**Background**

Plumbers and irrigation fitters cut plastic pipe on site, often with one hand holding the pipe. Saws leave chips and crooked ends. We want a hand-held cutter for PVC, PP and PE pipe that leaves a square, clean end without power. It is sold through trade counters.

**Goals**

- Cut metric pipe from 20 to 63 mm outside diameter, and 2 inch pipe (60.3 mm).
- Give at least 1.5 kN at the middle of the pipe seat for a 300 N squeeze, centred 140 mm or more from the handle's pivot.
- Finish a 63 mm pipe in 15 squeezes or fewer, and a 40 mm pipe in 10 or fewer.
- Hold its place in the cut when the hand relaxes, yet let go part-way through with a deliberate pull of 20 N or less.
- Lock shut for storage with the edge below the pipe seat. A 12 mm test finger must not reach the closed edge from underneath.
- Let the user change the blade without taking the handles apart.

**Constraints**

- Length 330 mm at most; mass 600 g at most.
- Handles 150 mm or less across the outside at the start of a squeeze.
- A rough outward pull of 150 N on the handles must do no harm.
- Used in wet and dust, from −10 to 40 °C.
- 50,000 a year, at a factory cost of about 8 euros.
- The maker is a hand-tool factory. Each cast or moulded piece may have one sideways-moving core and one machining set-up. Assembly is by hand, with no selecting or adjusting of parts for fit.

The designer's answer:

The two numbers that fight are 1.5 kN at the pipe and 330 mm of length. A seat for 63 mm pipe puts the pipe's centre about 45 mm from the blade's pivot, so the blade needs 1.5 kN × 44.6 mm = 67 N m. The jaw takes about 88 mm in front of that pivot and half a hand takes 45 mm at the back. That leaves the middle of the grip 197 mm behind the pivot at best.

## Why the handle does not turn on the blade's pivot

The simplest cutter is a shear, with handle and blade on one bolt. At 197 mm, 300 N gives 59 N m, or 1.3 kN at the pipe. It fails, and it would also have to open by the blade's whole swing of about 100°, which no hand spans. A ratchet on the same bolt cures the span but not the force.

So I give the lever its own pivot, 33 mm behind the blade bolt and 44.5 mm below it, and let it push the blade through a pawl. The pawl pin sits 17.3 mm from the lever pin, so a grip at 140 mm has 8.1:1. At the start of the working stroke the pawl pushes with 42 N m / 17.3 mm = 2.4 kN, on an arm of about 34 mm round the bolt. That is 82 N m, or 1.8 kN at the pipe before friction. Towards the end of the squeeze the pawl force rises to about 2.9 kN and the cut to 2.8 kN. These size the pieces.

The lever swings 30°. That turns the blade 9.4° against a tooth pitch of 8°, and the surplus of 1.4°, about 1.1 mm at the teeth, is there for play, flexing and the pipe's springback. Two teeth a squeeze would need about twice the crank and leave only 0.9 kN.

From wide open the cut takes 13 squeezes. A 40 mm pipe would waste four of them in air, so a small selector on the back stops the blade at a 48 mm gap, and nine squeezes finish the cut. Tipped back, it lets the blade open to 64.6 mm.

## The body

Cutting force and pawl force both push the blade up, so the bolt carries about 5.7 kN. Shared by two cheeks, on 7.4 mm of bearing at the thinner one, that is 48 MPa under an 8 mm bolt. Filled nylon would creep there when warm and wet, and the blade would lose its guidance. Pressed steel sides would need a separate seat, spacers and riveting. I choose one A380 die casting for jaw, cheeks and fixed handle, which saves joints and labour.

Its hollow opens underneath, and one slide draws it along a line that slopes down at 60° toward the handle. All the ribs run along that line. The blade slot is sawn, 3.2 mm wide for a 3 mm blade: cast with draft, it would widen by much more than the 0.2 mm of play I want. Slot and holes are cut in one set-up, and the body is then powder coated, with both masked, as the coat would use up the play.

The lever is a second A380 casting, a channel 22 mm wide with a 17 mm nose that enters the body. It too needs one slide and one set-up.

## The steel pieces

The blade is O1 tool steel, blanked with its teeth, hardened to about 56 HRC and ground. The drive pawl is folded from 2 mm C45 strip, and the front edge of its bridge pushes the teeth. At this volume a progressive die makes it far more cheaply than milling a forked pawl. The holding pawl and selector are blanked from 16MnCr5 and case hardened; the latch is plain DC01.

The blade bolt has a 7.9 mm shank and a head with one flat, keyed into the body. Its shank is 0.2 mm longer than the body is wide there, so the nut locks against the shank and cannot pinch the blade. Nobody has to adjust it. Lever pin and pawl pin are headed pins with clips.

The selector turns on the plain 3 mm end of its screw. A screw threaded into the cheek opposite its head would draw the slot shut, and its tightening would set the selector's friction. So the M4 thread sits in the far cheek alone: the head tightens home there, and only the wave washer presses on the selector. A 3.3 mm drill goes through both cheeks from the far side, like the other holes, and the tap follows it into the far cheek, so the body needs no second set-up.

I buy the M6 lock nut and washer, the E-clips, the wave washers, the selector screw, headed to my drawing, and the slotted spring pins.

## Holding on and letting go

When the hand relaxes, the holding pawl on the lever pin keeps the blade. Release must be deliberate, and I don't want a separate button that needs a second hand. Pulling the lever outward past its rest does it: the channel's floor lifts the drive pawl almost at once and the holding pawl from 8° on. A return spring then opens the blade.

One lever spring does two jobs. Its long leg opens the lever after each squeeze. Its short leg is preloaded on a stop pin and forms the lever's rest, so a lever that springs back should not run on into release. The lever's toe lands on a rib at 16° outward.

The last tooth is low and at a short pitch. It holds the blade shut and leaves the drive pawl on a crest, so further squeezes feed no more. If the blade runs on, the collar of its spring stud lands on a rib.

For storage, a latch on the lever's tail hooks over a pin in the fixed handle. Its hook is 2 mm deep, so it only comes off with the handles squeezed.

## Assembly

The lever spring goes into the body first, then its coil pin and the stop, anchor and catch pins. The blade, with its stud riveted in, enters half shut through the slot in the back; bolt, washer and nut follow. Next come selector, wave washer and screw, and the return spring from below. The lever is built up separately with latch, drive pawl and spring. A slave pin carries the holding pawl and its spring until the lever pin pushes it out. A new blade goes in the same way as the first, with lever and pawls left in place.

## Against the brief

- **Pipe range:** met; 64.6 mm gap and a seat of 33.5 mm radius for 63 mm pipe. Squareness of the cut is to be tested.
- **1.5 kN:** 1.8 kN at the weakest point of the stroke, before friction; to be tested with it.
- **Squeezes:** 13 and 9 as drawn, against 15 and 10. That each one gains its tooth under load is not shown; play and flexing have to be added up against the 1.4° surplus, and the count tried on pipe.
- **Holding and release:** about 13 N by estimate where the holding pawl starts to lift, to be tested. The rest of the travel, and friction on a pawl that the pipe loads, come on top and must be worked out against the 20 N. The margin against accidental release is thin: a lever let go from full squeeze brings about 0.3 J, and freeing the holding pawl takes about 0.39 J. To widen it, the lever needs less leverage on the spring's short leg, as far as the 20 N allow; more preload alone would also drive the lever back harder. With castings at the far end of their scatter, release needs nearly all of the 16°.
- **Storage:** met when latched, with the edge about 2.2 mm below the seat. If the lever is simply let go, the ratchet leaves the edge up to 0.7 mm above the seat's floor.
- **Test finger:** the guard ribs leave 11.6 mm as drawn; to be tested with the probe.
- **Blade change:** met; unhook the return spring, then remove selector and bolt.
- **Length:** met, 303 mm at most through the lever's swing, against 330 mm.
- **Handle span:** met, 132 mm against 150 mm.
- **Mass:** missed, 633 g. The lever spring, guard ribs and pin ribs earn their grams, so the 33 g over, about 12 cm³ of aluminium, and whatever the thicker lever adds must come out of the body's walls, away from bolt and pins. Their strength and the finger gap then have to be checked again.
- **150 N outward pull:** the stop should take 200 N by estimate; to be tested.
- **Wet, dust and temperature:** the pieces we make are coated, plated or blackened and the pivots are oiled, but there are no seals; to be tested.
- **Cost:** not costed, so the 8 euros are not shown; pieces, coating and assembly time have to be priced. One-piece castings, stamped pawls and bought pins serve it.
- **Tooling and assembly:** met; one core and one set-up for each casting, and nothing to adjust, as the selector's screw tightens home. How firmly the wave washer holds the selector is to be tested.

The lever's 1.8 mm walls beside the drive pawl reach about the alloy's proof stress at 300 N, by estimate. That leaves no margin, so the lever's strength is missed: a harder squeeze could break it in the hand. Before the dies are made the walls must be thickened until a full squeeze leaves a safe margin. Between drive pawl and cheeks there is no room for that, so the nose and the body round it must become wider. None of these changes is in the model yet: it still has the thin lever walls, the narrow nose and body, and the body walls at their full weight.

One trade-off remains: the selector can only be set back once the blade has closed to the small opening. Still open is a lug of the lever, which at full squeeze stands about 4 mm out of the body's underside and could nip a finger as it draws back in. The cheeks must reach lower there to cover it.

design.py (build123d, millimetres) builds the pieces and their assembly, and ends with product, the parts list, where each made piece names the folder of its shop programs. Its other words: bodies: what moves as one, the first standing still; joins: how the copies of a body hold; joints: a tree, each at 0 in the pose drawn; after: joints that move first; holds_by: the pair that keeps a setting, or hand, or load; flexible: thin and springy; stops: copies that meet at the end of a range; followers: pushed along until they touch; springs: their two ends; order: each copy with the way it comes from, and how far; show: about six seconds of the product at work; stands: false if it is held, hung or bolted down; set: formed after fitting; yearly: how many are made in a year; spec: the ratings, loads, sizes and flows of such a product; turn: leaves its place by turning.

FILE: design.py
"""Ratcheting cutter for plastic pipe, 42 / 64 mm.

Every piece lies in its own XY plane, round its own pivot, with +Z toward the near cheek.
"""
from functools import cache
from itertools import accumulate, pairwise
from math import cos, dist, radians, sin, sqrt, tan

from build123d import *


def polar(radius, angle, centre=(0, 0)):
    return centre[0] + radius * cos(radians(angle)), centre[1] + radius * sin(radians(angle))


UP, DOWN = (Align.CENTER, Align.CENTER, Align.MIN), (Align.CENTER, Align.CENTER, Align.MAX)

# Pivots, from the blade bolt
BOLT_HEIGHT = 75.5
LEVER_AT = (33, -44.5)  # also the holding pawl
SELECTOR_AT = (12, 52)
ANCHOR_AT = (-31, -62.5)  # pin for the return spring
COIL_AT = (-6, -55)  # the lever spring
CATCH_AT = (141, 33.5)  # pin that the latch hooks over
STUD_AT = polar(25, -44)  # in the blade: it carries the return spring and is the closing stop
# Pivots, from the lever pin
PAWL_AT = (17, 3)
TAIL_AT = (164, -24.4)

# Travel, anticlockwise
SQUEEZE, RELEASE = 30, -16  # pulled outward with 13 N, the lever lifts the holding pawl from -8 on; let go, it is caught by its spring
STROKE, STROKES = 9.4, 9  # the blade's turn in one squeeze; squeezes from the 42 mm setting
BLADE_SHUT, BLADE_OPEN = 75.5, -32.2
SELECTOR_LARGE = -34.8
LATCH_FOLDED, LATCH_SET = 164.8, -31

# Castings. An outline is a list of edges through rows (x, y on the parting; x, y on the flat side; rounding of the rim)
DRAFT, CORE_DRAFT = 2, 1.2
BODY_HALF, BODY_CROWN = 12.5, 1.8  # half the body's width, and the height of its crown
CRADLE_AT, CRADLE_R = (-44.5, -3.5), 33.5  # takes 63 mm metric and 2 inch pipe
CRADLE = [(*polar(CRADLE_R, a, CRADLE_AT), *polar(CRADLE_R + 1.2, a, CRADLE_AT), 0) for a in (210, 285, 360)]
BACK = [(-19, 32.5, -15.5, 25.5, 3), (-8.5, 44, -2.5, 37.5, 4.5), (1, 51, 5.5, 43, 4.5), (13, 54.5, 13, 45.5, 4.5),
        (29.5, 47.5, 24.5, 40, 4.5), (48.5, 36, 45.5, 27.5, 4.5), (66, 33, 66, 24, 4.5), (89.5, 36, 91, 27, 4.5),
        (146.5, 48.5, 149, 40, 4.5), (170, 54.5, 172, 45.5, 4.5), (184, 56.5, 184, 48.5, 4), (193, 55, 189, 49, 3.5),
        (196.5, 49, 191, 47.5, 3), (194.5, 42.5, 190, 44.5, 2), (188.5, 38.5, 186.5, 42.5, 0.5)]
BELLY = [(174, 36, 173.5, 40, 0), (148.5, 31, 147.5, 35, 0), (98, 18.5, 96.5, 23.5, 0), (63, 6, 59.5, 13, 0),
         (50.5, -2, 44, 4, 0), (43, -16.5, 35.5, -14.5, 0), (40.5, -32, 35.5, -32, 0), (41, -45, 37.5, -45, 0),
         (39, -53, 35.5, -51, 0), (34, -57.5, 31.5, -53.5, 0), (23, -61, 21.5, -54, 0), (-12.5, -68, -13.5, -58, 0),
         (-40, -67.5, -38, -56.5, 0), (-60, -61, -55, -51.5, 0), (-76, -48, -68.5, -41, 0), (-87.5, -29.5, -81, -26, 0)]
JAW_TIP = [(-79.5, -19.5, -78, -21.5, 0), (-76.5, -18.3, -76.3, -20.3, 0), CRADLE[0]]
THROAT = [CRADLE[-1], (-11.5, 8, -10.3, 8, 0), (-12.7, 17.5, -11.5, 17, 0), (-15.8, 26, -13.7, 22.5, 0.5), BACK[0]]
BODY = [BACK + BELLY, [BELLY[-1], JAW_TIP[0]], JAW_TIP, CRADLE, THROAT]
DISH_DEPTH = 2.5  # the hollow round the blade bolt
DISH_RIM = [(-22, 29.5), (-5.5, 24.5), (6, 18.5), (14, 10), (17, -2), (13.5, -17), (4, -27), (-9.5, -30.5), (-27, -31)]
DISH_FLOOR = [(-22, 19), (-9, 17), (1, 14), (8.5, 8), (11.5, -2.5), (8, -15), (-1, -21.5), (-11, -23), (-27, -24)]
RING_D, RING_ROUND, RECESS_PLAY = 20, 0.8, 0.4  # the ring's recess keeps the bolt's head from turning
# The selector's boss is a low bump on the hump of the back. Rows: height, the hump's radius, and from its centre the bump's middle and radius
HUMP_AT, BOSS_BLEND = (12.5, 35), 9
BOSS = [(0, 19.2, 16.2, 5.4), (3.8, 18.5, 16.1, 5.3), (7.6, 16.7, 15.9, 5.2), (9.9, 14.9, 15, 4.8), (11.2, 13.5, 9.4, 4.4)]
SCREW_SEAT, SEAT_D = 9.4, 7.3  # the screw's head stands on a flat

# The body's hollow, open underneath and drawn by one slide
BODY_PULL, HOLLOW_HALF, HOLLOW_CROWN = -60, 8.9, 1.5
ROOF = [(-10.5, 34.5, -8, 33.5, 1), (3, 45, 6, 40, 2.5), (16, 47.5, 15.5, 42, 3), (27, 44, 24, 39, 3), (47, 32.5, 44.5, 27, 3),
        (66, 29, 66, 23.5, 3), (90, 32, 91, 26.5, 3), (147, 44.5, 148.5, 39, 3), (173, 51, 174, 45.5, 3), (183.5, 52.5, 183.5, 47.5, 2)]
OUTSIDE = [(288, -110, 284, -110, 2), (-49, -110, -47, -110, 0.5)]
JAW_END = [(-79, -53, -77, -53.5, 0.5), (-72, -48, -70, -48.5, 0.5), (-82, -29, -80, -29.5, 0.5), (-78, -25.5, -78, -27.5, 0.5)]
CRADLE_WALL = [(*polar(CRADLE_R + 4.5, a, CRADLE_AT), *polar(CRADLE_R + 6, a, CRADLE_AT), 0.5) for a in (218, 285, 355)]
PAD = [CRADLE_WALL[-1], (3, -6.5, 3.5, -8, 0.5), (5.8, 3.5, 7.3, 4, 0.5)]
HOLLOW = [ROOF, *pairwise([ROOF[-1], *OUTSIDE, *JAW_END, CRADLE_WALL[0]]), CRADLE_WALL, PAD, [PAD[-1], ROOF[0]]]
# Ribs in the hollow run along the slide's pull: place across it, width, start, end, and height of the face, negative on the far cheek
JAW_RIB, RIB_DRAFT = (-67, 3, 0, 45), 1  # from cheek to cheek
GUARD_RIBS = [(-77.5, 3, -25, 45, 2.9), (-77.5, 3, -25, 45, -2.9), (-49, 3, 10, 55, 2.7)]  # no finger reaches the edge from under the jaw
PIN_RIBS = [(-58, 7, 0, 55, 6), (-29, 19, 0, 62, 6.5), (139, 7, 25, 55, 6)]  # the cross pins enter them by about 4 mm
SEAT_RIB = (25, 5.5, -48, -2, -2.5)  # its end is hollowed to the stud's collar, which stops the blade with its edge 4 mm clear of the jaw rib
STOP_RIB, STOP_FACE = [(0, 0.8), (0, 6.7), (35.6, 6), (31, 1.4)], 2.4  # the lever's toe lands flat on its end
NOTCH = [(-60, 8.4), (5, 7.2), (5, 20.3), (-60, 19.1)]  # in the far half of the back: the stud leaves through it when the blade is changed
NOTCH_DEPTH = 7.4
SLOT, SAW_D = 3.2, 80  # the blade slot is sawn through back, throat, pads and cradle
# Its last run leaves the flat that the selector tips back onto; the run before takes the feather edge off that flat
SAW_PATH = [(-46, -8.5), (-42, -16.5), (-26, 0), (-35, 46), (-19.6, 52), (-17.5, 65.8), (-8.6, 75.8)]

LEVER_HALF, LEVER_CROWN, NOSE_HALF = 11, 1, 8.5
RIM = [(15.5, 11, 16.5, 9.5, 0), (21, 17.5, 22, 16, 0), (28, 19.5, 28, 18, 0), (41, 18, 40.5, 16.5, 0), (62, 13.5, 61.5, 12, 0),
       (88, 8, 87.5, 6.5, 0), (118, 0, 117.5, -1.5, 0), (145, -8, 144.5, -9.5, 0), (175.5, -13.5, 174.5, -15, 0)]
GRIP = [(180.5, -24, 178, -22.5, 1), (175, -29, 173.5, -25.5, 1.5), (165, -31, 164.5, -27, 1.5), (157, -30.1, 157.5, -25.5, 2),
        (150, -29.1, 151, -24, 2.5), (113.5, -18, 115.5, -12.5, 2.5), (92, -11.5, 93.5, -5.5, 2.5), (65, -5.5, 65.5, 0.5, 2.5),
        (41.5, -5, 41.5, 0, 2), (21, -6.5, 20.5, -3.5, 0.5), (0, -8.5, 0, -7.5, 0)]
NOSE = [GRIP[-1], (-6.5, 0, -5.5, 0, 0), (-1.5, 8.4, -1.3, 7.4, 0)]
LEVER = [RIM, [RIM[-1], GRIP[0]], GRIP, NOSE, [NOSE[-1], RIM[0]]]
# The shoulder lies along the cheeks' edge at full squeeze; its foot stays clear of them when the lever is pulled outward
SHOULDER = [(8.9, -9), (9, -2), (9.9, 1.9), (11.1, 4.55), (12.5, 7.2), (14.1, 9.75), (17.75, 14.55), (21.5, 18.5)]
# The near wall ends in a toe: its top stops an outward pull of 200 N, and its bump rides on the lever spring's long leg.
# The far wall ends in a lug
TOE = [(17, 10.8, 0), (7, 9.6, 0), (-2, 13.5, 8), (-21, 13.1, 1), (-21, 8.7, 3), (-11.9, -2.7, 3), (-6.5, 1.2, 1), (0, -5, 0)]
LUG = [(17, 10.8, 0), (-5, 7.8, 5), (-11, -4, 6), (-25.3, -8.25, 1.5), (-25.3, -11.3, 1.5), (-8, -11.3, 10), (2, -6, 0)]
TOE_HALF = 8
# The lever's channel, drawn by one slide
LEVER_PULL, CHANNEL_HALF, CHANNEL_CROWN = 83, 6.8, 0.6
FLOOR = [(5.2, -5.5, 4.5, -4.8, 0), (12, -4.9, 12, -4.1, 0), (21, -3.7, 21, -2.9, 0), (41.5, -2, 41.5, -1.2, 0), (65, -2.3, 65, -1.5, 0),
         (92, -8.3, 92, -7.5, 0), (113.5, -14.8, 113.5, -14, 0), (150, -26.3, 150, -25.5, 0), (168, -29.3, 168.7, -28.5, 0)]
CLEAR = [(168.5, -35, 169.3, -34.2, 0), (186, -35, 185.2, -34.2, 0), (204, 50, 203.2, 49.2, 0),
         (-24, 50, -23.2, 49.2, 0), (-30, -13, -29.2, -12.2, 0), (3.8, -13, 3, -12.2, 0)]
CHANNEL = [FLOOR, *pairwise([FLOOR[-1], *CLEAR, FLOOR[0]])]
# Pads on its walls: middle, width, gap between a pair
RIB = ((151, -14.5), 4, 8)
LATCH_PAD = (TAIL_AT, 9, 2.6)
PAWL_PAD = ((-6, 0), 64, 12.9)
TOE_PAD, LUG_PAD, PAD_DEPTH = ((-13.8, 8), 40, 4.9), ((-13.8, 8), 40, 9.6), 30  # near and far wall, 6 and 3.8 thick at the pivot
PAD_FLARE = 10  # these two pads run into the floor's end, and taper off into the thin walls beside the drive pawl
LATCH_SLOT, LATCH_SAW_D = 3.3, 63  # sawn between the latch's pads, to 5 mm under the tail pin
LATCH_SAW_PATH = [polar(LATCH_SAW_D / 2 + lift, LEVER_PULL, TAIL_AT) for lift in (15, -5)]

# Stampings. An outline is a list of corners (x, y, radius)
BLADE_T, BOLT_HOLE, BLADE_EYE = 3, 8, 8.1
TIP_R = 47  # the teeth stay within the plain rim that the selector rests on
TOOTH_PITCH, TEETH, LAST_TOOTH = 8, 14, -92.5  # degrees round the bolt
CREST, GULLET = (47.9, 0.7), (42.6, 1)  # corner and rounding: the teeth are 3.4 deep, and both pawls bear on their radial faces
# A low tooth at a short pitch ends the sector: it holds the blade shut, and leaves the drive pawl on a crest, so that the feed ends
END_PITCH, END_CREST = 5.5, (46.8, 0.4)
LUG_R, LUG_ANGLE, LUG_LEAN, LUG_LAND = 49, 88.5, 0.5, 4  # the step that the selector catches at the 42 mm setting
EDGE = [(-71.5, 41.5), (-26, 3), (-10, 2)]
SPINE = [(-5, 42, 2), (-13, 47.5, 4), (-23.5, 43, 10), (-47, 59, 16), (-63.5, 55.5, 14)]
HUB_R, LUG_ROUND = 10, 0.5
BEVELS = [(0.25, 4), (0.03, 20)]  # half the thickness at the edge, angle a side
BEVEL_END = -11.5


def teeth():
    """The sector's corners, from its end: distance from the bolt, angle and rounding."""
    end = LAST_TOOTH - END_PITCH
    corners = [(GULLET[0], end, 2), (END_CREST[0], end, END_CREST[1])]
    for k in range(TEETH):
        corners += [(r, LAST_TOOTH + k * TOOTH_PITCH, rounding) for r, rounding in (GULLET, CREST)]
    return corners[:-1]


def blade_outline():
    start = teeth()[-1][1]
    half = (LUG_ANGLE - start) / 6
    rim = [(*polar(TIP_R, start), CREST[1]), *((*polar(TIP_R / cos(radians(half)), start + k * half), TIP_R - 5) for k in (1, 3, 5))]
    lug = [(*polar(TIP_R, LUG_ANGLE), LUG_ROUND), (*polar(LUG_R, LUG_ANGLE + LUG_LEAN), LUG_ROUND), (*polar(LUG_R, LUG_ANGLE + LUG_LAND), 1.5)]
    hub = [(-HUB_R, -HUB_R, 7.8), (*polar(HUB_R, LAST_TOOTH), 1.5), (*polar(34, LAST_TOOTH), 10)]
    return [*((*polar(r, a), rounding) for r, a, rounding in teeth()), *rim, *lug, *SPINE, (*EDGE[0], 3), (*EDGE[1], 6), (*EDGE[2], 1.5), *hub]


PAWL_EYE, HOLDING_EYE = 5.1, 6.1
PAWL_T, PAWL_WIDTH, PAWL_BEND_R, PAWL_TILT = 2, 12.4, 3, -27.3
BRIDGE_TOP, BRIDGE_FRONT, BRIDGE_BACK = 17.4, -17.8, -4.8
PAWL_TOE, PAWL_HEEL = (-2, -9.6, 1.5), (8.6, -1.1, 6.4)  # the lever's floor lifts the pawl by its toe
PAWL_SIDE = [(BRIDGE_FRONT, BRIDGE_TOP, 0), PAWL_TOE, PAWL_HEEL, (BRIDGE_BACK, BRIDGE_TOP, 0)]  # a plain wedge
HOLDING_T = 4
HOLDING_PAWL = [(5.2, 26.7, 1), (5.8, 15.5, 4), (-6.9, 3.3, 7), (-7.6, -1, 1.5), (-29.9, -7.9, 1), (-28.6, -10, 1), (3.25, -9.6, 1), (4.3, -5.8, 0.5),
                (7.2, -3.4, 6.5), (7.2, 10, 6), (9.8, 16.5, 2.5)]
THIN_T = 2.5  # selector and latch
SELECTOR = [(-10.4, -5, 0.8), (1.3, -4.05, 4.1), (8.9, 0.3, 1), (9.5, 6.2, 4), (8.2, 12, 1), (4, 12.7, 0.8), (2.8, 16, 1.5), (-7.8, 23.2, 1),
            (-5.2, 1.6, 2), (-10.3, -2.6, 1)]
SCREW_HOLE = 3.1  # in the selector
# The latch's tab lies in the open end of the tail, within its outline. Its hook is 2 mm deep and only lets go if the handles are squeezed
LATCH = [(-4.7, 4.7, 4.2), (3, 4.7, 4), (8, 2.5, 5), (46, 2.5, 5), (54.5, 4.5, 2.5), (57, -4.5, 3), (53.5, -9.3, 2), (49.3, -8.3, 0.8), (53, -6, 1.5),
         (53, -2, 1.5), (8, -2, 5), (3, -4.7, 4), (-2.2, -4.7, 2), (-8.4, -9.5, 2.1), (-11.3, -6.1, 2.1), (-4.7, -1, 2)]
LATCH_EYE = 4.2

# Pins, bolt and bought parts
LEVER_HOLE, PAWL_HOLE = 6, 5
PIN_FIT, PIN_HEAD_D, PIN_HEAD_H, PIN_END, PIN_PLAY = 0.1, 7.5, 1.8, 1.5, 0.5  # the play takes the coat and the casting's scatter
KNURL, KNURL_L = 0.09, 3  # a knurl under the head keeps a pin from turning; its ridges stand 0.2 over the hole, drawn at their mean
GROOVE_DEPTH, CLIP_T = 0.5, 0.7  # grooves for DIN 6799 clips of sizes 5 and 4, on the far side
BOLT_D, HEAD_D, HEAD_H, HEAD_FLAT, FLAT_ANGLE = 7.9, 13, 3.5, 5, 20
THREAD, THREAD_L, END_PLAY = 6, 10.5, 0.2  # M6; its ISO 7040 nut locks the washer against the shank, and cannot pinch the blade
SHANK_L = 2 * BODY_HALF - HEAD_H - DISH_DEPTH + END_PLAY
SCREW, SCREW_THREAD, SCREW_L, SCREW_HEAD_D, SCREW_HEAD_H = 4, 6, 16, 6.9, 1.9  # M4 in the far cheek alone: it tightens home and leaves the slot open
SCREW_END, SCREW_END_HOLE = 3, 3.3  # the selector turns on its plain end, which enters the near cheek freely; the hole is also the thread's tapping size
TENON_D, RIVET_D, COLLAR_D, COLLAR_H = 6, 7.4, 10, 2.5  # the stud is riveted flush into a countersink
STUD_D, STUD_H, NECK_D, NECK_L = 4.6, 4.7, 3.7, 1.1  # its neck keeps the spring's hook
SPRING_PIN, COIL_PIN, LONG_PIN, TAIL_PIN, TAIL_PIN_L = 3, 6, 22, 4, 20  # ISO 8752
PIN_TAPER = {SPRING_PIN: 0.6, TAIL_PIN: 0.75, COIL_PIN: 1.3}
LONG_PIN_END = LONG_PIN + 0.5 - BODY_HALF  # sunk 0.5 in the far cheek
LONG_PIN_HOLE, DRILL_POINT = 22.4, 0.18  # through the far cheek, blind in the near one; the drill's cone stops the pin
WASHER_T, WAVE_T = 1.6, 0.5  # DIN 137 spring washers keep selector and latch where they are set

# A torsion spring: wire, coil radius, first leg, its heading, degrees wound clockwise, last leg, twist and length of its hook, if it has one.
COIL_GAP, HOOK_R = 0.05, 1.8
DRIVE_SPRING = (1, 3.8, 16, 175, 1912, 18.7, 180, 5.3)
HOLDING_SPRING, HOLDING_SPRING_END = (0.8, 3.8, 32, 34.4, 594.6, 6.7, -90, 2.5), -3.95
# The lever spring works both ways. Its long leg opens the lever with 2.6 to 3.7 N at the grip. Its short leg is preloaded on the
# stop pin, and is the lever's rest: it takes 10 N to lift it and 0.39 J to free the holding pawl; a lever let go brings 0.3 J
LEVER_SPRING, LEVER_SPRING_END = (2.5, 5, 16.5, 215, 1649.5, 32), -7.1
STOP_ALONG = 9  # the stop pin lies under the short leg; the holding pawl's tail and spring bear on it too
STOP_AT = polar(LEVER_SPRING[1] + (LEVER_SPRING[0] + SPRING_PIN) / 2, LEVER_SPRING[3] + 90, polar(-STOP_ALONG, LEVER_SPRING[3], COIL_AT))
COIL_PIN_AT = polar(LEVER_SPRING[1] - (LEVER_SPRING[0] + COIL_PIN) / 2, LEVER_SPRING[3] + 90, COIL_AT)  # the short leg draws the coil against it
CROSS_PINS = [(ANCHOR_AT, SPRING_PIN), (COIL_PIN_AT, COIL_PIN), (STOP_AT, SPRING_PIN), (CATCH_AT, SPRING_PIN)]
RETURN_WIRE, RETURN_D = 0.6, 5.4  # drawn as a plain tube, without its open hooks, which are 4.2 inside; one reaches over the collar
RETURN_FROM, RETURN_TO = ((*at, -BLADE_T / 2 - COLLAR_H - NECK_L / 2) for at in (ANCHOR_AT, STUD_AT))
RETURN_L = round(dist(RETURN_FROM, RETURN_TO) - (SPRING_PIN + COLLAR_D + RETURN_WIRE) / 2, 1)


def leaning(at, height, pull, draft=CORE_DRAFT):
    """The plane at that height over a point, rising by a core's draft along the pull."""
    rise = tan(radians(draft))
    return Plane((*at, height), x_dir=(*polar(1, pull), rise), z_dir=(*polar(-rise, pull), 1))


def pillow(outline, half, crown, at=None, pull=None):
    """A cast shape: a drafted, rounded rim, a crown and a flat side, mirrored. A core widens from at along its pull."""

    def section(rim, top):
        height = rim * (half - crown) + crown * (1 - (1 - top) ** 2)
        edges = []
        for rows in outline:
            points = []
            for x, y, face_x, face_y, rounding in rows:
                inset = Vector(face_x - x, face_y - y)
                share = (rim * (half - crown) * tan(radians(DRAFT)) + rim ** 2 * rounding) / inset.length
                point = Vector(x, y) + inset * (share + top * (1 - share))
                rise = (point - at).dot(Vector(polar(1, pull))) * tan(radians(CORE_DRAFT)) if at else 0
                points.append(point + (0, 0, height * (1 + rise / half)))
            if len(rows) < 4:
                edges.append(Edge.make_line(*points) if len(rows) == 2 else Edge.make_three_point_arc(*points))
                continue
            steps = [0, *accumulate(dist(a[:2], b[:2]) for a, b in pairwise(rows))]
            curve = Edge.make_spline(points, parameters=steps)
            edges += [curve.trim(a, b) for a, b in pairwise([*points[:-2:4], points[-1]])]
        return Face(Wire(edges))

    with BuildPart() as shape:
        loft([section(k / 3, 0) for k in range(4)])
        loft([section(1, k / 2) for k in range(3)])
        mirror(about=Plane.XY)
    return shape.part


def blank(corners):
    """A flat outline with rounded corners."""
    with BuildSketch() as flat:
        Polygon(*[c[:2] for c in corners], align=None)
        for radius in sorted({c[2] for c in corners} - {0}):
            fillet([v for v in flat.vertices() if any(r == radius and dist((x, y, 0), v) < 1e-3 for x, y, r in corners)], radius)
    return flat.sketch


def d_shape(play=0):
    """The bolt's head, seen along the bolt."""
    with BuildSketch() as head:
        Circle(HEAD_D / 2 + play)
        with Locations(polar(HEAD_FLAT + play + HEAD_D / 2, FLAT_ANGLE)):
            Rectangle(HEAD_D, HEAD_D, FLAT_ANGLE, mode=Mode.SUBTRACT)
    return head.sketch


def boss_section(height, hump, middle, radius):
    """A round bump between two blends, which run out into the hump of the back."""
    along = (middle ** 2 + (hump + BOSS_BLEND) ** 2 - (radius + BOSS_BLEND) ** 2) / (2 * middle)
    blend, bump = Vector(along, sqrt((hump + BOSS_BLEND) ** 2 - along ** 2)), Vector(middle, 0)
    foot, shoulder = blend.normalized() * hump, bump + (blend - bump).normalized() * radius
    with BuildSketch(Plane((*HUMP_AT, height), x_dir=Vector(SELECTOR_AT) - HUMP_AT)) as section:
        with BuildLine():
            Line((0, 0), foot)
            RadiusArc(foot, shoulder, -BOSS_BLEND)
            mirror(about=Plane.XZ)
            ThreePointArc(shoulder, (middle + radius, 0), (shoulder.X, -shoulder.Y))
        make_face()
    return section.sketch

@cache
def body_outside():
    floor = BODY_HALF - DISH_DEPTH
    with BuildPart() as dish:
        for height, points in (floor, DISH_FLOOR), (BODY_HALF + 0.3, DISH_RIM):
            with BuildSketch(Plane.XY.offset(height)):
                with BuildLine():
                    Spline(*points)
                    Line(points[-1], points[0])
                make_face()
        loft()
    with BuildPart() as boss:
        for rows in BOSS[:3], BOSS[2:]:
            loft([boss_section(*row) for row in rows])
        mirror(about=Plane.XY)
    with BuildPart() as body:
        add(pillow(BODY, BODY_HALF, BODY_CROWN))
        add([dish.part, dish.part.mirror(Plane.XY)], mode=Mode.SUBTRACT)
        add(boss.part)
        with Locations(Pos(*SELECTOR_AT, SCREW_SEAT), Pos(*SELECTOR_AT, -SCREW_SEAT) * Rot(180, 0, 0)):
            Cone(SEAT_D / 2, SEAT_D / 2 + 0.4, BODY_HALF - SCREW_SEAT, align=UP, mode=Mode.SUBTRACT)
        with BuildSketch(Plane.XY.offset(floor)):
            Circle(RING_D / 2)
        extrude(amount=DISH_DEPTH, taper=5 * DRAFT)
        fillet(body.edges().filter_by(GeomType.CIRCLE).sort_by(Axis.Z)[-1], RING_ROUND)
        with BuildSketch(Plane.XY.offset(BODY_HALF - HEAD_H)):
            add(d_shape(RECESS_PLAY))
        extrude(amount=HEAD_H + 1, taper=-2 * DRAFT, mode=Mode.SUBTRACT)
    return body.part


def rib_outline(across, width, start, end):
    root = width / 2 + (end - start) * tan(radians(RIB_DRAFT))
    return [(start, across - root), (start, across + root), (end, across + width / 2), (end, across - width / 2)]


def cheek_rib(corners, face):
    """A rib on one cheek, drawn along and across the slide's pull; its face has that height at its end."""
    with BuildPart() as rib:
        with BuildSketch():
            Polygon(*corners, align=None)
        extrude(amount=BODY_HALF, dir=(0, 0, 1))
        split(bisect_by=leaning(corners[-1], abs(face), 0, RIB_DRAFT))
    return Rot(0, 0, BODY_PULL) * (rib.part if face > 0 else rib.part.mirror(Plane.XY))


@cache
def body_hollow():
    ribs = [cheek_rib(rib_outline(*sizes), face) for *sizes, face in GUARD_RIBS + PIN_RIBS]
    with BuildPart() as seat:
        add(cheek_rib(rib_outline(*SEAT_RIB[:4]), SEAT_RIB[4]))
        with Locations(Rot(0, 0, BLADE_SHUT) * Pos(*STUD_AT)):
            Cylinder(COLLAR_D / 2, 2 * BODY_HALF, mode=Mode.SUBTRACT)
    with BuildPart() as notch:
        with BuildSketch(Plane.XY.offset(-SLOT / 4)):
            Polygon(*NOTCH, align=None)
        extrude(amount=BODY_HALF, dir=(0, 0, -1))
        split(bisect_by=leaning(NOTCH[1], -NOTCH_DEPTH, 0, -RIB_DRAFT))
    with BuildPart() as hollow:
        add(pillow(HOLLOW, HOLLOW_HALF, HOLLOW_CROWN, LEVER_AT, BODY_PULL))
        add(notch.part, rotation=(0, 0, BODY_PULL))
        with BuildSketch(Plane.XY.rotated((0, 0, BODY_PULL))):
            Polygon(*rib_outline(*JAW_RIB), align=None)
        extrude(amount=BODY_HALF, both=True, mode=Mode.SUBTRACT)
        add([*ribs, seat.part, cheek_rib(STOP_RIB, STOP_FACE)], mode=Mode.SUBTRACT)
    return hollow.part


def make_body():
    with BuildPart() as body:
        add(body_outside())
        add(body_hollow(), mode=Mode.SUBTRACT)
        with BuildSketch():
            for a, b in pairwise(SAW_PATH):
                SlotCenterPoint((Vector(a) + b) / 2, b, SAW_D)
        extrude(amount=SLOT / 2, both=True, mode=Mode.SUBTRACT)
        Hole(BOLT_HOLE / 2)
        with Locations(LEVER_AT):
            Hole(LEVER_HOLE / 2)
        with Locations(SELECTOR_AT):
            Hole(SCREW_END_HOLE / 2)
            Cylinder(SCREW / 2, BODY_HALF, align=DOWN, mode=Mode.SUBTRACT)
        for at, size in CROSS_PINS:
            with Locations((*at, LONG_PIN_HOLE - BODY_HALF)):
                Cylinder(size / 2, LONG_PIN_HOLE, align=DOWN, mode=Mode.SUBTRACT)
                Cone(size / 2, 0, DRILL_POINT * size, align=UP, mode=Mode.SUBTRACT)
    return body.part


def nose_wall(corners):
    with BuildPart() as wall:
        with BuildSketch():
            add(blank(corners))
        extrude(amount=TOE_HALF, dir=(0, 0, 1), taper=DRAFT)
    return wall.part


@cache
def lever_outside():
    with BuildPart() as relief:
        with BuildSketch(Plane.XY.offset(NOSE_HALF)):
            with BuildLine():
                Spline(*SHOULDER)
                Polyline(SHOULDER[-1], (-12, SHOULDER[-1][1]), (-12, SHOULDER[0][1]), SHOULDER[0])
            make_face()
        extrude(amount=LEVER_HALF, dir=(0, 0, 1))
    with BuildPart() as lever:
        add(pillow(LEVER, LEVER_HALF, LEVER_CROWN))
        add([relief.part, relief.part.mirror(Plane.XY)], mode=Mode.SUBTRACT)
        add([nose_wall(TOE), nose_wall(LUG).mirror(Plane.XY)])
    return lever.part


def channel_pad(at, width, gap, flare=0):
    """A rib on the channel's near wall, from just above a point down to the floor."""
    with BuildPart() as pad:
        with BuildSketch(leaning(at, gap / 2, LEVER_PULL)):
            Polygon((width / 2, width / 2), (-PAD_DEPTH, width / 2 + 1), (-PAD_DEPTH, -width / 2 - 1), (width / 2, -width / 2), align=None)
        extrude(amount=LEVER_HALF, taper=-flare)
    return pad.part


@cache
def lever_hollow():
    pads = [channel_pad(*pad) for pad in (RIB, LATCH_PAD, PAWL_PAD)]
    with BuildPart() as hollow:
        add(pillow(CHANNEL, CHANNEL_HALF, CHANNEL_CROWN, (0, 0), LEVER_PULL))
        add(pads + [pad.mirror(Plane.XY) for pad in pads], mode=Mode.SUBTRACT)
        add([channel_pad(*TOE_PAD, PAD_FLARE), channel_pad(*LUG_PAD, PAD_FLARE).mirror(Plane.XY)], mode=Mode.SUBTRACT)
    return hollow.part


def make_lever():
    with BuildPart() as lever:
        add(lever_outside())
        add(lever_hollow(), mode=Mode.SUBTRACT)
        with BuildSketch():
            with Locations(LATCH_SAW_PATH[-1]):
                Circle(LATCH_SAW_D / 2)
        extrude(amount=LATCH_SLOT / 2, both=True, mode=Mode.SUBTRACT)
        Hole(LEVER_HOLE / 2)
        with Locations(PAWL_AT):
            Hole(PAWL_HOLE / 2)
        with Locations(TAIL_AT):
            Hole(TAIL_PIN / 2)
    return lever.part


def ground_edges():
    """The two straight runs of the cutting edge; the long one runs out past the nose."""
    nose, heel, root = map(Vector, EDGE)
    return [(nose + (nose - heel) * 0.1, heel), (heel, heel + (root - heel) * (BEVEL_END - heel.X) / (root.X - heel.X))]


def make_blade():
    with BuildPart() as wheel:
        for start, end in ground_edges():
            along = (end - start).normalized()
            for land, angle in BEVELS:
                slope = tan(radians(angle))
                with BuildSketch(Plane(start, x_dir=(-along.Y, along.X), z_dir=along)):
                    Polygon((-0.05, land - 0.05 * slope), ((BLADE_T - land) / slope, BLADE_T), (-0.05, BLADE_T), align=None)
                extrude(amount=(end - start).length, dir=along)
    with BuildPart() as blade:
        with BuildSketch():
            add(blank(blade_outline()))
        extrude(amount=BLADE_T / 2, both=True)
        Hole(BLADE_EYE / 2)
        with Locations((*STUD_AT, BLADE_T / 2)):
            CounterSinkHole(TENON_D / 2, RIVET_D / 2, counter_sink_angle=90)
        add([wheel.part, wheel.part.mirror(Plane.XY)], mode=Mode.SUBTRACT)
    return blade.part


def stud_profile(end):
    """From the spring's end to the blade's near face, at z = 0, with the rivet's end as given."""
    collar, neck = -BLADE_T - COLLAR_H, -BLADE_T - COLLAR_H - NECK_L
    return [(0, -BLADE_T - STUD_H), (STUD_D / 2, -BLADE_T - STUD_H), (STUD_D / 2, neck), (NECK_D / 2, neck), (NECK_D / 2, collar),
            (COLLAR_D / 2, collar), (COLLAR_D / 2, -BLADE_T), (TENON_D / 2, -BLADE_T), *end, (0, end[-1][1])]


def make_spring_stud(end=((TENON_D / 2, (TENON_D - RIVET_D) / 2), (RIVET_D / 2, 0))):
    with BuildPart() as stud:
        with BuildSketch(Plane.XZ):
            Polygon(*stud_profile(end), align=None)
        revolve(axis=Axis.Z)
    return stud.part


def fold_edge(top, foot):
    """An edge of the pawl's side, where it runs on through the fold: degrees from the bridge, and x there."""
    slant = (foot[0] - top[0]) / (top[1] - foot[1])
    return [(angle, top[0] + slant * (PAWL_BEND_R + PAWL_T) * (1 - cos(radians(angle)))) for angle in range(0, 91, 15)]


FOLD_FRONT, FOLD_BACK = fold_edge(PAWL_SIDE[0], PAWL_TOE), fold_edge(PAWL_SIDE[-1], PAWL_HEEL)
FOLD_Y, FOLD_Z = BRIDGE_TOP - PAWL_T - PAWL_BEND_R, PAWL_WIDTH / 2 - PAWL_T - PAWL_BEND_R  # the fold's axis


def make_drive_pawl():
    """A folded U: its sides straddle the teeth, and the front edge of its bridge pushes them."""
    with BuildPart() as fold:
        for (angle, front), (_, back) in zip(FOLD_FRONT, FOLD_BACK):
            with BuildSketch(Plane((0, FOLD_Y, FOLD_Z)).rotated((angle, 0, 0))):
                with Locations((front, PAWL_BEND_R)):
                    Rectangle(back - front, PAWL_T, align=Align.MIN)
        loft()
    with BuildPart() as pawl:
        with BuildSketch(Plane.XY.offset(PAWL_WIDTH / 2)):
            add(blank(PAWL_SIDE))
            split(bisect_by=Plane.XZ.offset(-FOLD_Y))
        extrude(amount=PAWL_T, dir=(0, 0, -1))
        Hole(PAWL_EYE / 2)
        add(fold.part)
        with Locations((BRIDGE_FRONT, BRIDGE_TOP)):
            Box(BRIDGE_BACK - BRIDGE_FRONT, PAWL_T, FOLD_Z, align=(Align.MIN, Align.MAX, Align.MIN))
        mirror(about=Plane.XY)
    return pawl.part


def stamping(corners, thickness, eye):
    with BuildPart() as piece:
        with BuildSketch():
            add(blank(corners))
        extrude(amount=thickness / 2, both=True)
        Hole(eye / 2)
    return piece.part


def make_holding_pawl():
    return stamping(HOLDING_PAWL, HOLDING_T, HOLDING_EYE)


def make_selector():
    return stamping(SELECTOR, THIN_T, SCREW_HOLE)


def make_latch():
    return stamping(LATCH, THIN_T, LATCH_EYE)


def make_blade_bolt():
    with BuildPart() as bolt:
        with BuildSketch():
            add(d_shape())
        extrude(amount=HEAD_H)
        Cylinder(BOLT_D / 2, SHANK_L, align=DOWN)
        Cylinder(THREAD / 2, SHANK_L + THREAD_L, align=DOWN)
        chamfer(bolt.edges().sort_by(Axis.Z)[0], 0.6)
    return bolt.part


def pivot_pin(hole, grip):
    """A pin with a domed head, and a groove for an E-clip behind the grip."""
    groove, length = grip + PIN_PLAY, grip + PIN_PLAY + CLIP_T + 0.05 + PIN_END
    shank, knurl = (hole - PIN_FIT) / 2, (hole + KNURL) / 2
    with BuildPart() as pin:
        with BuildSketch(Plane.XZ):
            with BuildLine():
                Polyline((0, PIN_HEAD_H), (0, -length), (shank - 0.3, -length), (shank, 0.3 - length), (shank, -KNURL_L - 0.3),
                         (knurl, -KNURL_L), (knurl, 0), (PIN_HEAD_D / 2, 0), (PIN_HEAD_D / 2, 0.6))
                TangentArc((0, PIN_HEAD_H), (PIN_HEAD_D / 2, 0.6), tangent=(1, 0))
            make_face()
            with Locations((hole / 2 - GROOVE_DEPTH, -groove)):
                Rectangle(shank, CLIP_T + 0.05, align=(Align.MIN, Align.MAX), mode=Mode.SUBTRACT)
        revolve(axis=Axis.Z)
    return pin.part


def make_lever_pin():
    return pivot_pin(LEVER_HOLE, 2 * BODY_HALF)


def make_pawl_pin():
    return pivot_pin(PAWL_HOLE, 2 * LEVER_HALF)


def spring_ends(wire, radius, first, heading, wound, last, *hook):
    """The ends of a torsion spring's legs; its coil starts at z = 0 and rises."""
    out = heading - wound
    return ((*polar(-first, heading, polar(radius, heading + 90)), 0),
            (*polar(last, out, polar(radius, out + 90)), (wire + COIL_GAP) * wound / 360))


def torsion_spring(sizes):
    wire, radius, first, heading, wound, _, *hook = sizes
    start, end = map(Vector, spring_ends(*sizes))
    out = Vector(polar(1, heading - wound))
    with BuildPart() as spring:
        with BuildLine():
            coil = Edge.make_helix(wire + COIL_GAP, end.Z, radius, lefthand=True).rotate(Axis.Z, heading + 90)
            add(coil)
            Line(start, coil @ 0)
            Line(coil @ 1, end)
            if hook:
                aside = Vector(polar(1, heading - wound - 90)).rotate(Axis((0, 0, 0), out), hook[0])
                bend = TangentArc(end, end + (out + aside) * HOOK_R, tangent=out)
                Line(bend @ 1, bend @ 1 + aside * hook[1])
        with BuildSketch(Plane(start, z_dir=polar(1, heading))):
            Circle(wire / 2)
        sweep(is_frenet=True)
    return spring.part


def make_lever_spring():
    return torsion_spring(LEVER_SPRING)


def make_drive_spring():
    return torsion_spring(DRIVE_SPRING)


def make_holding_spring():
    return torsion_spring(HOLDING_SPRING)


def ring(outside, bore, height):
    with BuildPart() as part:
        Cylinder(outside / 2, height, align=UP)
        Hole(bore / 2)
    return part.part


def make_return_spring():
    return ring(RETURN_D, RETURN_D - 2 * RETURN_WIRE, RETURN_L)


def make_spring_pin(d, length):
    wall = 0.2 * d
    with BuildPart() as pin:
        Cylinder(d / 2, length, align=DOWN)
        chamfer(pin.edges().filter_by(GeomType.CIRCLE), PIN_TAPER[d], wall / 2)
        Hole(d / 2 - wall)
        with Locations((0, -d / 2)):
            Box(0.12 * d, d, length, align=DOWN, mode=Mode.SUBTRACT)
    return pin.part


def make_clip(hole):
    groove = hole - 2 * GROOVE_DEPTH
    with BuildPart() as clip:
        add(ring(2 * groove + 1, groove, CLIP_T))
        with BuildSketch():
            with Locations((groove, 0)):
                Rectangle(2 * groove, 0.83 * groove)
        extrude(amount=CLIP_T, mode=Mode.SUBTRACT)
    return clip.part


def make_lock_nut():
    with BuildPart() as nut:
        with BuildSketch():
            RegularPolygon(5, 6, major_radius=False)
        extrude(amount=5.2)
        Cylinder(4.6, 7, align=UP)
        fillet(nut.edges().sort_by(Axis.Z)[-1], 0.8)
        Hole(THREAD / 2)
    return nut.part


def make_screw():
    with BuildPart() as screw:
        Cylinder(SCREW_HEAD_D / 2, SCREW_HEAD_H, align=UP)
        fillet(screw.edges().sort_by(Axis.Z)[-1], 1.3)
        Cylinder(SCREW / 2, SCREW_THREAD, align=DOWN)
        Cylinder(SCREW_END / 2, SCREW_L, align=DOWN)
        with BuildSketch(Plane.XY.offset(SCREW_HEAD_H)):
            Rectangle(3.8, 0.9, 30)
            Rectangle(0.9, 3.8, 30)
        extrude(amount=-1.4, mode=Mode.SUBTRACT)
    return screw.part


FRAME = Pos(0, 0, BOLT_HEIGHT) * Rot(90, 0, 0)
ON_LEVER = FRAME * Pos(*LEVER_AT)
ON_PAWL = ON_LEVER * Pos(*PAWL_AT)
ON_TAIL = ON_LEVER * Pos(*TAIL_AT)
ON_SELECTOR = FRAME * Pos(*SELECTOR_AT)
ON_DRIVE_SPRING = ON_PAWL * Pos(0, 0, -spring_ends(*DRIVE_SPRING)[1][2] / 2)
ON_HOLDING_SPRING = ON_LEVER * Pos(0, 0, HOLDING_SPRING_END)
ON_LEVER_SPRING = FRAME * Pos(*COIL_AT, LEVER_SPRING_END)
PULL = (Vector(RETURN_TO) - RETURN_FROM).normalized()
ON_RETURN_SPRING = FRAME * Plane(Vector(RETURN_FROM) + PULL * (SPRING_PIN + RETURN_WIRE) / 2, z_dir=PULL).location
NUT_SEAT = BODY_HALF - HEAD_H - SHANK_L - WASHER_T
ASIDE = (LATCH_SLOT - THIN_T) / 2  # the latch lies against the near pad

if __name__ == "__main__":
    long_pin = make_spring_pin(SPRING_PIN, LONG_PIN)
    assembly = Compound(children=[
        FRAME * make_body(),  # Body-1
        FRAME * make_blade(),  # Blade-1
        FRAME * Pos(0, 0, BODY_HALF - HEAD_H) * make_blade_bolt(),  # Blade bolt-1
        FRAME * Pos(0, 0, NUT_SEAT) * ring(12, 6.4, WASHER_T),  # Washer-1
        FRAME * Pos(0, 0, NUT_SEAT) * Rot(180, 0, 0) * make_lock_nut(),  # Lock nut-1
        FRAME * Pos(*STUD_AT, BLADE_T / 2) * make_spring_stud(),  # Spring stud-1
        FRAME * Pos(*ANCHOR_AT, LONG_PIN_END) * long_pin,  # Anchor pin-1
        FRAME * Pos(*CATCH_AT, LONG_PIN_END) * long_pin,  # Catch pin-1
        FRAME * Pos(*STOP_AT, LONG_PIN_END) * long_pin,  # Stop pin-1
        FRAME * Pos(*COIL_PIN_AT, LONG_PIN_END) * make_spring_pin(COIL_PIN, LONG_PIN),  # Coil pin-1
        ON_LEVER_SPRING * make_lever_spring(),  # Lever spring-1
        ON_RETURN_SPRING * make_return_spring(),  # Return spring-1
        ON_SELECTOR * Pos(0, 0, (SLOT - THIN_T) / 2) * make_selector(),  # Selector-1
        ON_SELECTOR * Pos(0, 0, -SLOT / 2 + 0.1) * ring(7, 3.2, WAVE_T),  # Selector washer-1
        ON_SELECTOR * Pos(0, 0, -SCREW_SEAT) * Rot(180, 0, 0) * make_screw(),  # Selector screw-1
        ON_LEVER * make_lever(),  # Lever-1
        ON_LEVER * Pos(0, 0, BODY_HALF) * make_lever_pin(),  # Lever pin-1
        ON_LEVER * Pos(0, 0, -BODY_HALF - PIN_PLAY - CLIP_T) * make_clip(LEVER_HOLE),  # Lever clip-1
        ON_LEVER * make_holding_pawl(),  # Holding pawl-1
        ON_HOLDING_SPRING * make_holding_spring(),  # Holding spring-1
        ON_PAWL * Rot(0, 0, PAWL_TILT) * make_drive_pawl(),  # Drive pawl-1
        ON_PAWL * Pos(0, 0, LEVER_HALF) * make_pawl_pin(),  # Pawl pin-1
        ON_PAWL * Pos(0, 0, -LEVER_HALF - PIN_PLAY - CLIP_T) * make_clip(PAWL_HOLE),  # Pawl clip-1
        ON_DRIVE_SPRING * make_drive_spring(),  # Drive spring-1
        ON_TAIL * Pos(0, 0, ASIDE) * Rot(0, 0, LATCH_FOLDED) * make_latch(),  # Latch-1
        ON_TAIL * Pos(0, 0, ASIDE - THIN_T / 2 - WAVE_T) * ring(9, 4.3, WAVE_T),  # Latch washer-1
        ON_TAIL * Pos(0, 0, TAIL_PIN_L / 2) * make_spring_pin(TAIL_PIN, TAIL_PIN_L),  # Tail pin-1
    ])


def spot(place, point=(0, 0, 0)):
    return [round(v, 2) for v in (place * Pos(*point)).position]


def way(angle, length=1):
    x, z = polar(length, angle)
    return [round(x, 3), 0, round(z, 3)]


def pump(start):
    """A squeeze drives the blade past one tooth; as the lever returns, the blade settles on the holding pawl."""
    return [{"move": {"lever": SQUEEZE, "blade": start + STROKE}, "seconds": 0.3},
            {"move": {"lever": 0, "blade": start + TOOTH_PITCH}, "seconds": 0.2}]


NEAR, FAR = [0, -1, 0], [0, 1, 0]
BLACK = "blackened steel"
product = {
    "name": "Ratcheting pipe cutter, 42 / 64 mm",
    "yearly": 50000,
    "pieces": {
        "Body": {"folder": "body", "material": "aluminium A380", "finish": "#058562 paint"},
        "Lever": {"folder": "lever", "material": "aluminium A380", "finish": "#e4e7ee paint"},
        "Blade": {"folder": "blade", "material": "tool steel O1", "finish": "#2b292e paint"},
        "Drive pawl": {"folder": "drive_pawl", "material": "steel C45", "finish": BLACK},
        "Holding pawl": {"folder": "holding_pawl", "material": "case-hardening steel 16MnCr5", "finish": BLACK},
        "Selector": {"folder": "selector", "material": "case-hardening steel 16MnCr5", "finish": BLACK},
        "Latch": {"folder": "latch", "material": "steel DC01", "finish": BLACK},
        "Blade bolt": {"folder": "blade_bolt", "material": "bolt steel 23MnB4", "finish": BLACK},
        "Lever pin": {"folder": "lever_pin", "material": "bolt steel 23MnB4", "finish": "nickel"},
        "Pawl pin": {"folder": "pawl_pin", "material": "bolt steel 23MnB4", "finish": "nickel"},
        "Spring stud": {"folder": "spring_stud", "material": "bolt steel 23MnB4", "finish": BLACK, "set": True},
        "Lever spring": {"folder": "lever_spring", "material": "spring steel", "finish": BLACK, "flexible": True},
        "Drive spring": {"folder": "drive_spring", "material": "spring steel", "finish": BLACK, "flexible": True},
        "Holding spring": {"folder": "holding_spring", "material": "spring steel", "finish": BLACK, "flexible": True},
        "Return spring": {"folder": "return_spring", "material": "spring steel", "finish": BLACK},
        "Washer": {"bought": "ISO7089 M6"},
        "Lock nut": {"bought": "ISO7040 M6"},
        "Lever clip": {"bought": "DIN6799 5"},
        "Pawl clip": {"bought": "DIN6799 4"},
        "Selector washer": {"bought": "DIN137 M3"},
        "Latch washer": {"bought": "DIN137 M4"},
        "Selector screw": {"bought": "screw to drawing, truss head, cross recess, M4 x 6 with plain end 3 x 10, class 10.9, nylon locking patch",
                           "material": "steel", "finish": "nickel", "grams": 1.45,
                           "threads": [{"male": True, "d": SCREW, "pitch": 0.7, "from": [0, 0, 0], "to": [0, 0, -SCREW_THREAD]}]},
        **{name: {"bought": f"slotted spring pin ISO 8752 {d} x {length}, heavy duty, {shear} kN", "material": "spring steel", "finish": BLACK,
                  "grams": grams} for name, d, length, shear, grams in
           [("Anchor pin", SPRING_PIN, LONG_PIN, 6.32, 0.72), ("Catch pin", SPRING_PIN, LONG_PIN, 6.32, 0.72), ("Stop pin", SPRING_PIN, LONG_PIN, 6.32, 0.72),
            ("Coil pin", COIL_PIN, LONG_PIN, 26.04, 2.9), ("Tail pin", TAIL_PIN, TAIL_PIN_L, 11.24, 1.172)]},
    },
    "bodies": {
        "body": ["Body-1"],
        "blade": ["Blade-1", "Spring stud-1"],
        "selector": ["Selector-1"],
        "lever": ["Lever-1", "Pawl pin-1", "Pawl clip-1", "Tail pin-1", "Latch washer-1", "Drive spring-1"],
        "drive pawl": ["Drive pawl-1"],
        "holding pawl": ["Holding pawl-1"],
        "latch": ["Latch-1"],
    },
    "joins": [["Spring stud-1", "Blade-1", "stake"], *([f"{name} pin-1", "Body-1", "press"] for name in ("Anchor", "Catch", "Stop", "Coil")),
              ["Tail pin-1", "Lever-1", "press"], ["Lever pin-1", "Body-1", "press"], ["Pawl pin-1", "Lever-1", "press"],
              ["Lever clip-1", "Lever pin-1", "snap"], ["Pawl clip-1", "Pawl pin-1", "snap"]],
    "joints": [
        {"name": "lever", "type": "hinge", "on": "body", "moves": "lever", "at": spot(ON_LEVER), "axis": NEAR, "range": [RELEASE, SQUEEZE],
         "holds_by": "hand"},
        # The ratchet is no fixed couple: a squeeze drives the blade one tooth shut, and only opening waits for selector and lever
        {"name": "blade", "type": "hinge", "on": "body", "moves": "blade", "at": spot(FRAME), "axis": NEAR, "range": [BLADE_OPEN, BLADE_SHUT],
         "after": {"selector": SELECTOR_LARGE, "lever": RELEASE}},
        # The pawls' ranges are their working swings; only their springs stop them from being lifted further
        {"name": "drive pawl", "type": "hinge", "on": "lever", "moves": "drive pawl", "at": spot(ON_PAWL), "axis": NEAR, "range": [-55, 2.9]},
        {"name": "holding pawl", "type": "hinge", "on": "body", "moves": "holding pawl", "at": spot(ON_LEVER), "axis": NEAR, "range": [-8.1, 0.4]},
        {"name": "selector", "type": "hinge", "on": "body", "moves": "selector", "at": spot(ON_SELECTOR), "axis": NEAR,
         "range": [SELECTOR_LARGE, 0], "holds_by": ["Selector washer-1", "Selector-1"]},
        {"name": "latch", "type": "hinge", "on": "lever", "moves": "latch", "at": spot(ON_TAIL), "axis": NEAR, "range": [LATCH_SET, 0],
         "after": {"lever": SQUEEZE}, "holds_by": ["Latch washer-1", "Latch-1"]},
    ],
    "stops": [{"joint": "lever", "at": SQUEEZE, "between": ["Lever-1", "Body-1"]},
              {"joint": "lever", "at": RELEASE, "between": ["Lever-1", "Body-1"]},
              {"joint": "blade", "at": BLADE_OPEN, "between": ["Blade-1", "Selector-1"]},
              {"joint": "blade", "at": BLADE_SHUT, "between": ["Spring stud-1", "Body-1"]},
              {"joint": "selector", "at": 0, "between": ["Selector-1", "Blade-1"]},
              {"joint": "selector", "at": SELECTOR_LARGE, "between": ["Selector-1", "Body-1"]},
              {"joint": "latch", "at": 0, "between": ["Latch-1", "Lever-1"]},
              {"joint": "latch", "at": LATCH_SET, "between": ["Latch-1", "Catch pin-1"]}],
    "followers": [{"joint": "drive pawl", "between": ["Drive pawl-1", "Blade-1", "Lever-1"], "toward": 1},
                  {"joint": "holding pawl", "between": ["Holding pawl-1", "Blade-1", "Lever-1", "Stop pin-1"], "toward": 1}],
    "springs": [
        {"copy": "Return spring-1", "from": ["body", spot(ON_RETURN_SPRING)], "to": ["blade", spot(ON_RETURN_SPRING, (0, 0, RETURN_L))]},
        {"copy": "Lever spring-1", "from": ["body", spot(ON_LEVER_SPRING, spring_ends(*LEVER_SPRING)[0])],
         "to": ["lever", spot(ON_LEVER_SPRING, spring_ends(*LEVER_SPRING)[1])]},
        {"copy": "Drive spring-1", "from": ["lever", spot(ON_DRIVE_SPRING, spring_ends(*DRIVE_SPRING)[0])],
         "to": ["drive pawl", spot(ON_DRIVE_SPRING, spring_ends(*DRIVE_SPRING)[1])]},
        {"copy": "Holding spring-1", "from": ["body", spot(ON_HOLDING_SPRING, spring_ends(*HOLDING_SPRING)[0])],
         "to": ["holding pawl", spot(ON_HOLDING_SPRING, spring_ends(*HOLDING_SPRING)[1])]},
    ],
    "order": [
        {"put": ["Body-1"]},
        {"put": ["Lever spring-1"], "from": way(BODY_PULL), "travel": 35},
        {"put": ["Coil pin-1"], "from": FAR, "travel": 25},
        {"put": ["Stop pin-1", "Anchor pin-1", "Catch pin-1"], "from": FAR, "travel": 25},
        {"group": "blade", "steps": [{"put": ["Blade-1"]}, {"put": ["Spring stud-1"], "from": FAR, "travel": 10}]},
        # Half shut, the blade passes through the back, with its stud in the notch: it is changed the same way, and the lever stays on
        {"put": ["@blade"], "turn": {"at": spot(FRAME), "axis": NEAR, "angle": 39}, "path": [way(BODY_PULL - 90, 6.7), way(BODY_PULL + 180, 120)]},
        {"put": ["Blade bolt-1"], "from": NEAR, "travel": 35},
        {"put": ["Washer-1"], "from": FAR, "travel": 15},
        {"put": ["Lock nut-1"], "from": FAR, "travel": 15},
        {"put": ["Selector-1"], "from": way(90), "travel": 20},
        {"put": ["Selector washer-1"], "from": way(90), "travel": 20},
        {"put": ["Selector screw-1"], "from": FAR, "travel": 25},
        {"put": ["Return spring-1"], "from": way(-45), "travel": 70},  # hooked on from the open underside
        {"group": "lever", "steps": [
            {"put": ["Lever-1"]},
            {"put": ["Latch-1"], "from": way(LEVER_PULL), "travel": 25},
            {"put": ["Latch washer-1"], "from": way(LEVER_PULL), "travel": 25},
            {"put": ["Tail pin-1"], "from": NEAR, "travel": 25},
            {"put": ["Drive pawl-1"], "from": way(LEVER_PULL), "travel": 30},
            {"put": ["Drive spring-1"], "path": [[14, 0, 2], [0, 0, 30]]},
            {"put": ["Pawl pin-1"], "from": NEAR, "travel": 25},
            {"put": ["Pawl clip-1"], "from": way(180), "travel": 10},
            # A slave pin carries the holding pawl and its spring until the lever pin pushes it out
            {"put": ["Holding pawl-1"], "from": way(180), "travel": 25},
            {"put": ["Holding spring-1"], "from": way(150), "travel": 25}]},
        # Tipped a little outward, the lever slides in between the legs of its spring; hooks draw the long leg and the holding spring's leg down
        {"put": ["@lever"], "turn": {"at": spot(ON_LEVER), "axis": NEAR, "angle": -4}, "from": way(-12), "travel": 70},
        {"put": ["Lever pin-1"], "from": NEAR, "travel": 30},
        {"put": ["Lever clip-1"], "from": way(180), "travel": 10},
    ],
    "show": [*(step for k in range(STROKES - 1) for step in pump(k * TOOTH_PITCH)),
             {"move": {"lever": SQUEEZE, "blade": (STROKES - 1) * TOOTH_PITCH + STROKE}, "seconds": 0.3},
             {"move": {"latch": LATCH_SET}, "seconds": 0.3}, {"move": {"latch": 0}, "seconds": 0.3},
             {"move": {"lever": 0, "blade": (STROKES - 1) * TOOTH_PITCH + END_PITCH}, "seconds": 0.2},
             {"move": {"lever": RELEASE}, "seconds": 0.2}, {"move": {"blade": 0}, "seconds": 0.3},
             {"move": {"selector": SELECTOR_LARGE}, "seconds": 0.3}, {"move": {"blade": BLADE_OPEN}, "seconds": 0.3},
             {"move": {"lever": 0}, "seconds": 0.3}],
    "spec": {"size": [300, 35, 150], "grams": 633,
             # One stroke of the ratchet: a tooth, and 1.5 kN at the middle of the cradle
             "work": [{"drive": "lever", "by": "hand", "out": "blade", "travel": TOOTH_PITCH, "newtons": 66000}],
             "loads": [{"joint": "lever", "newtons": 300}]},  # a full squeeze
    "stands": False,
}
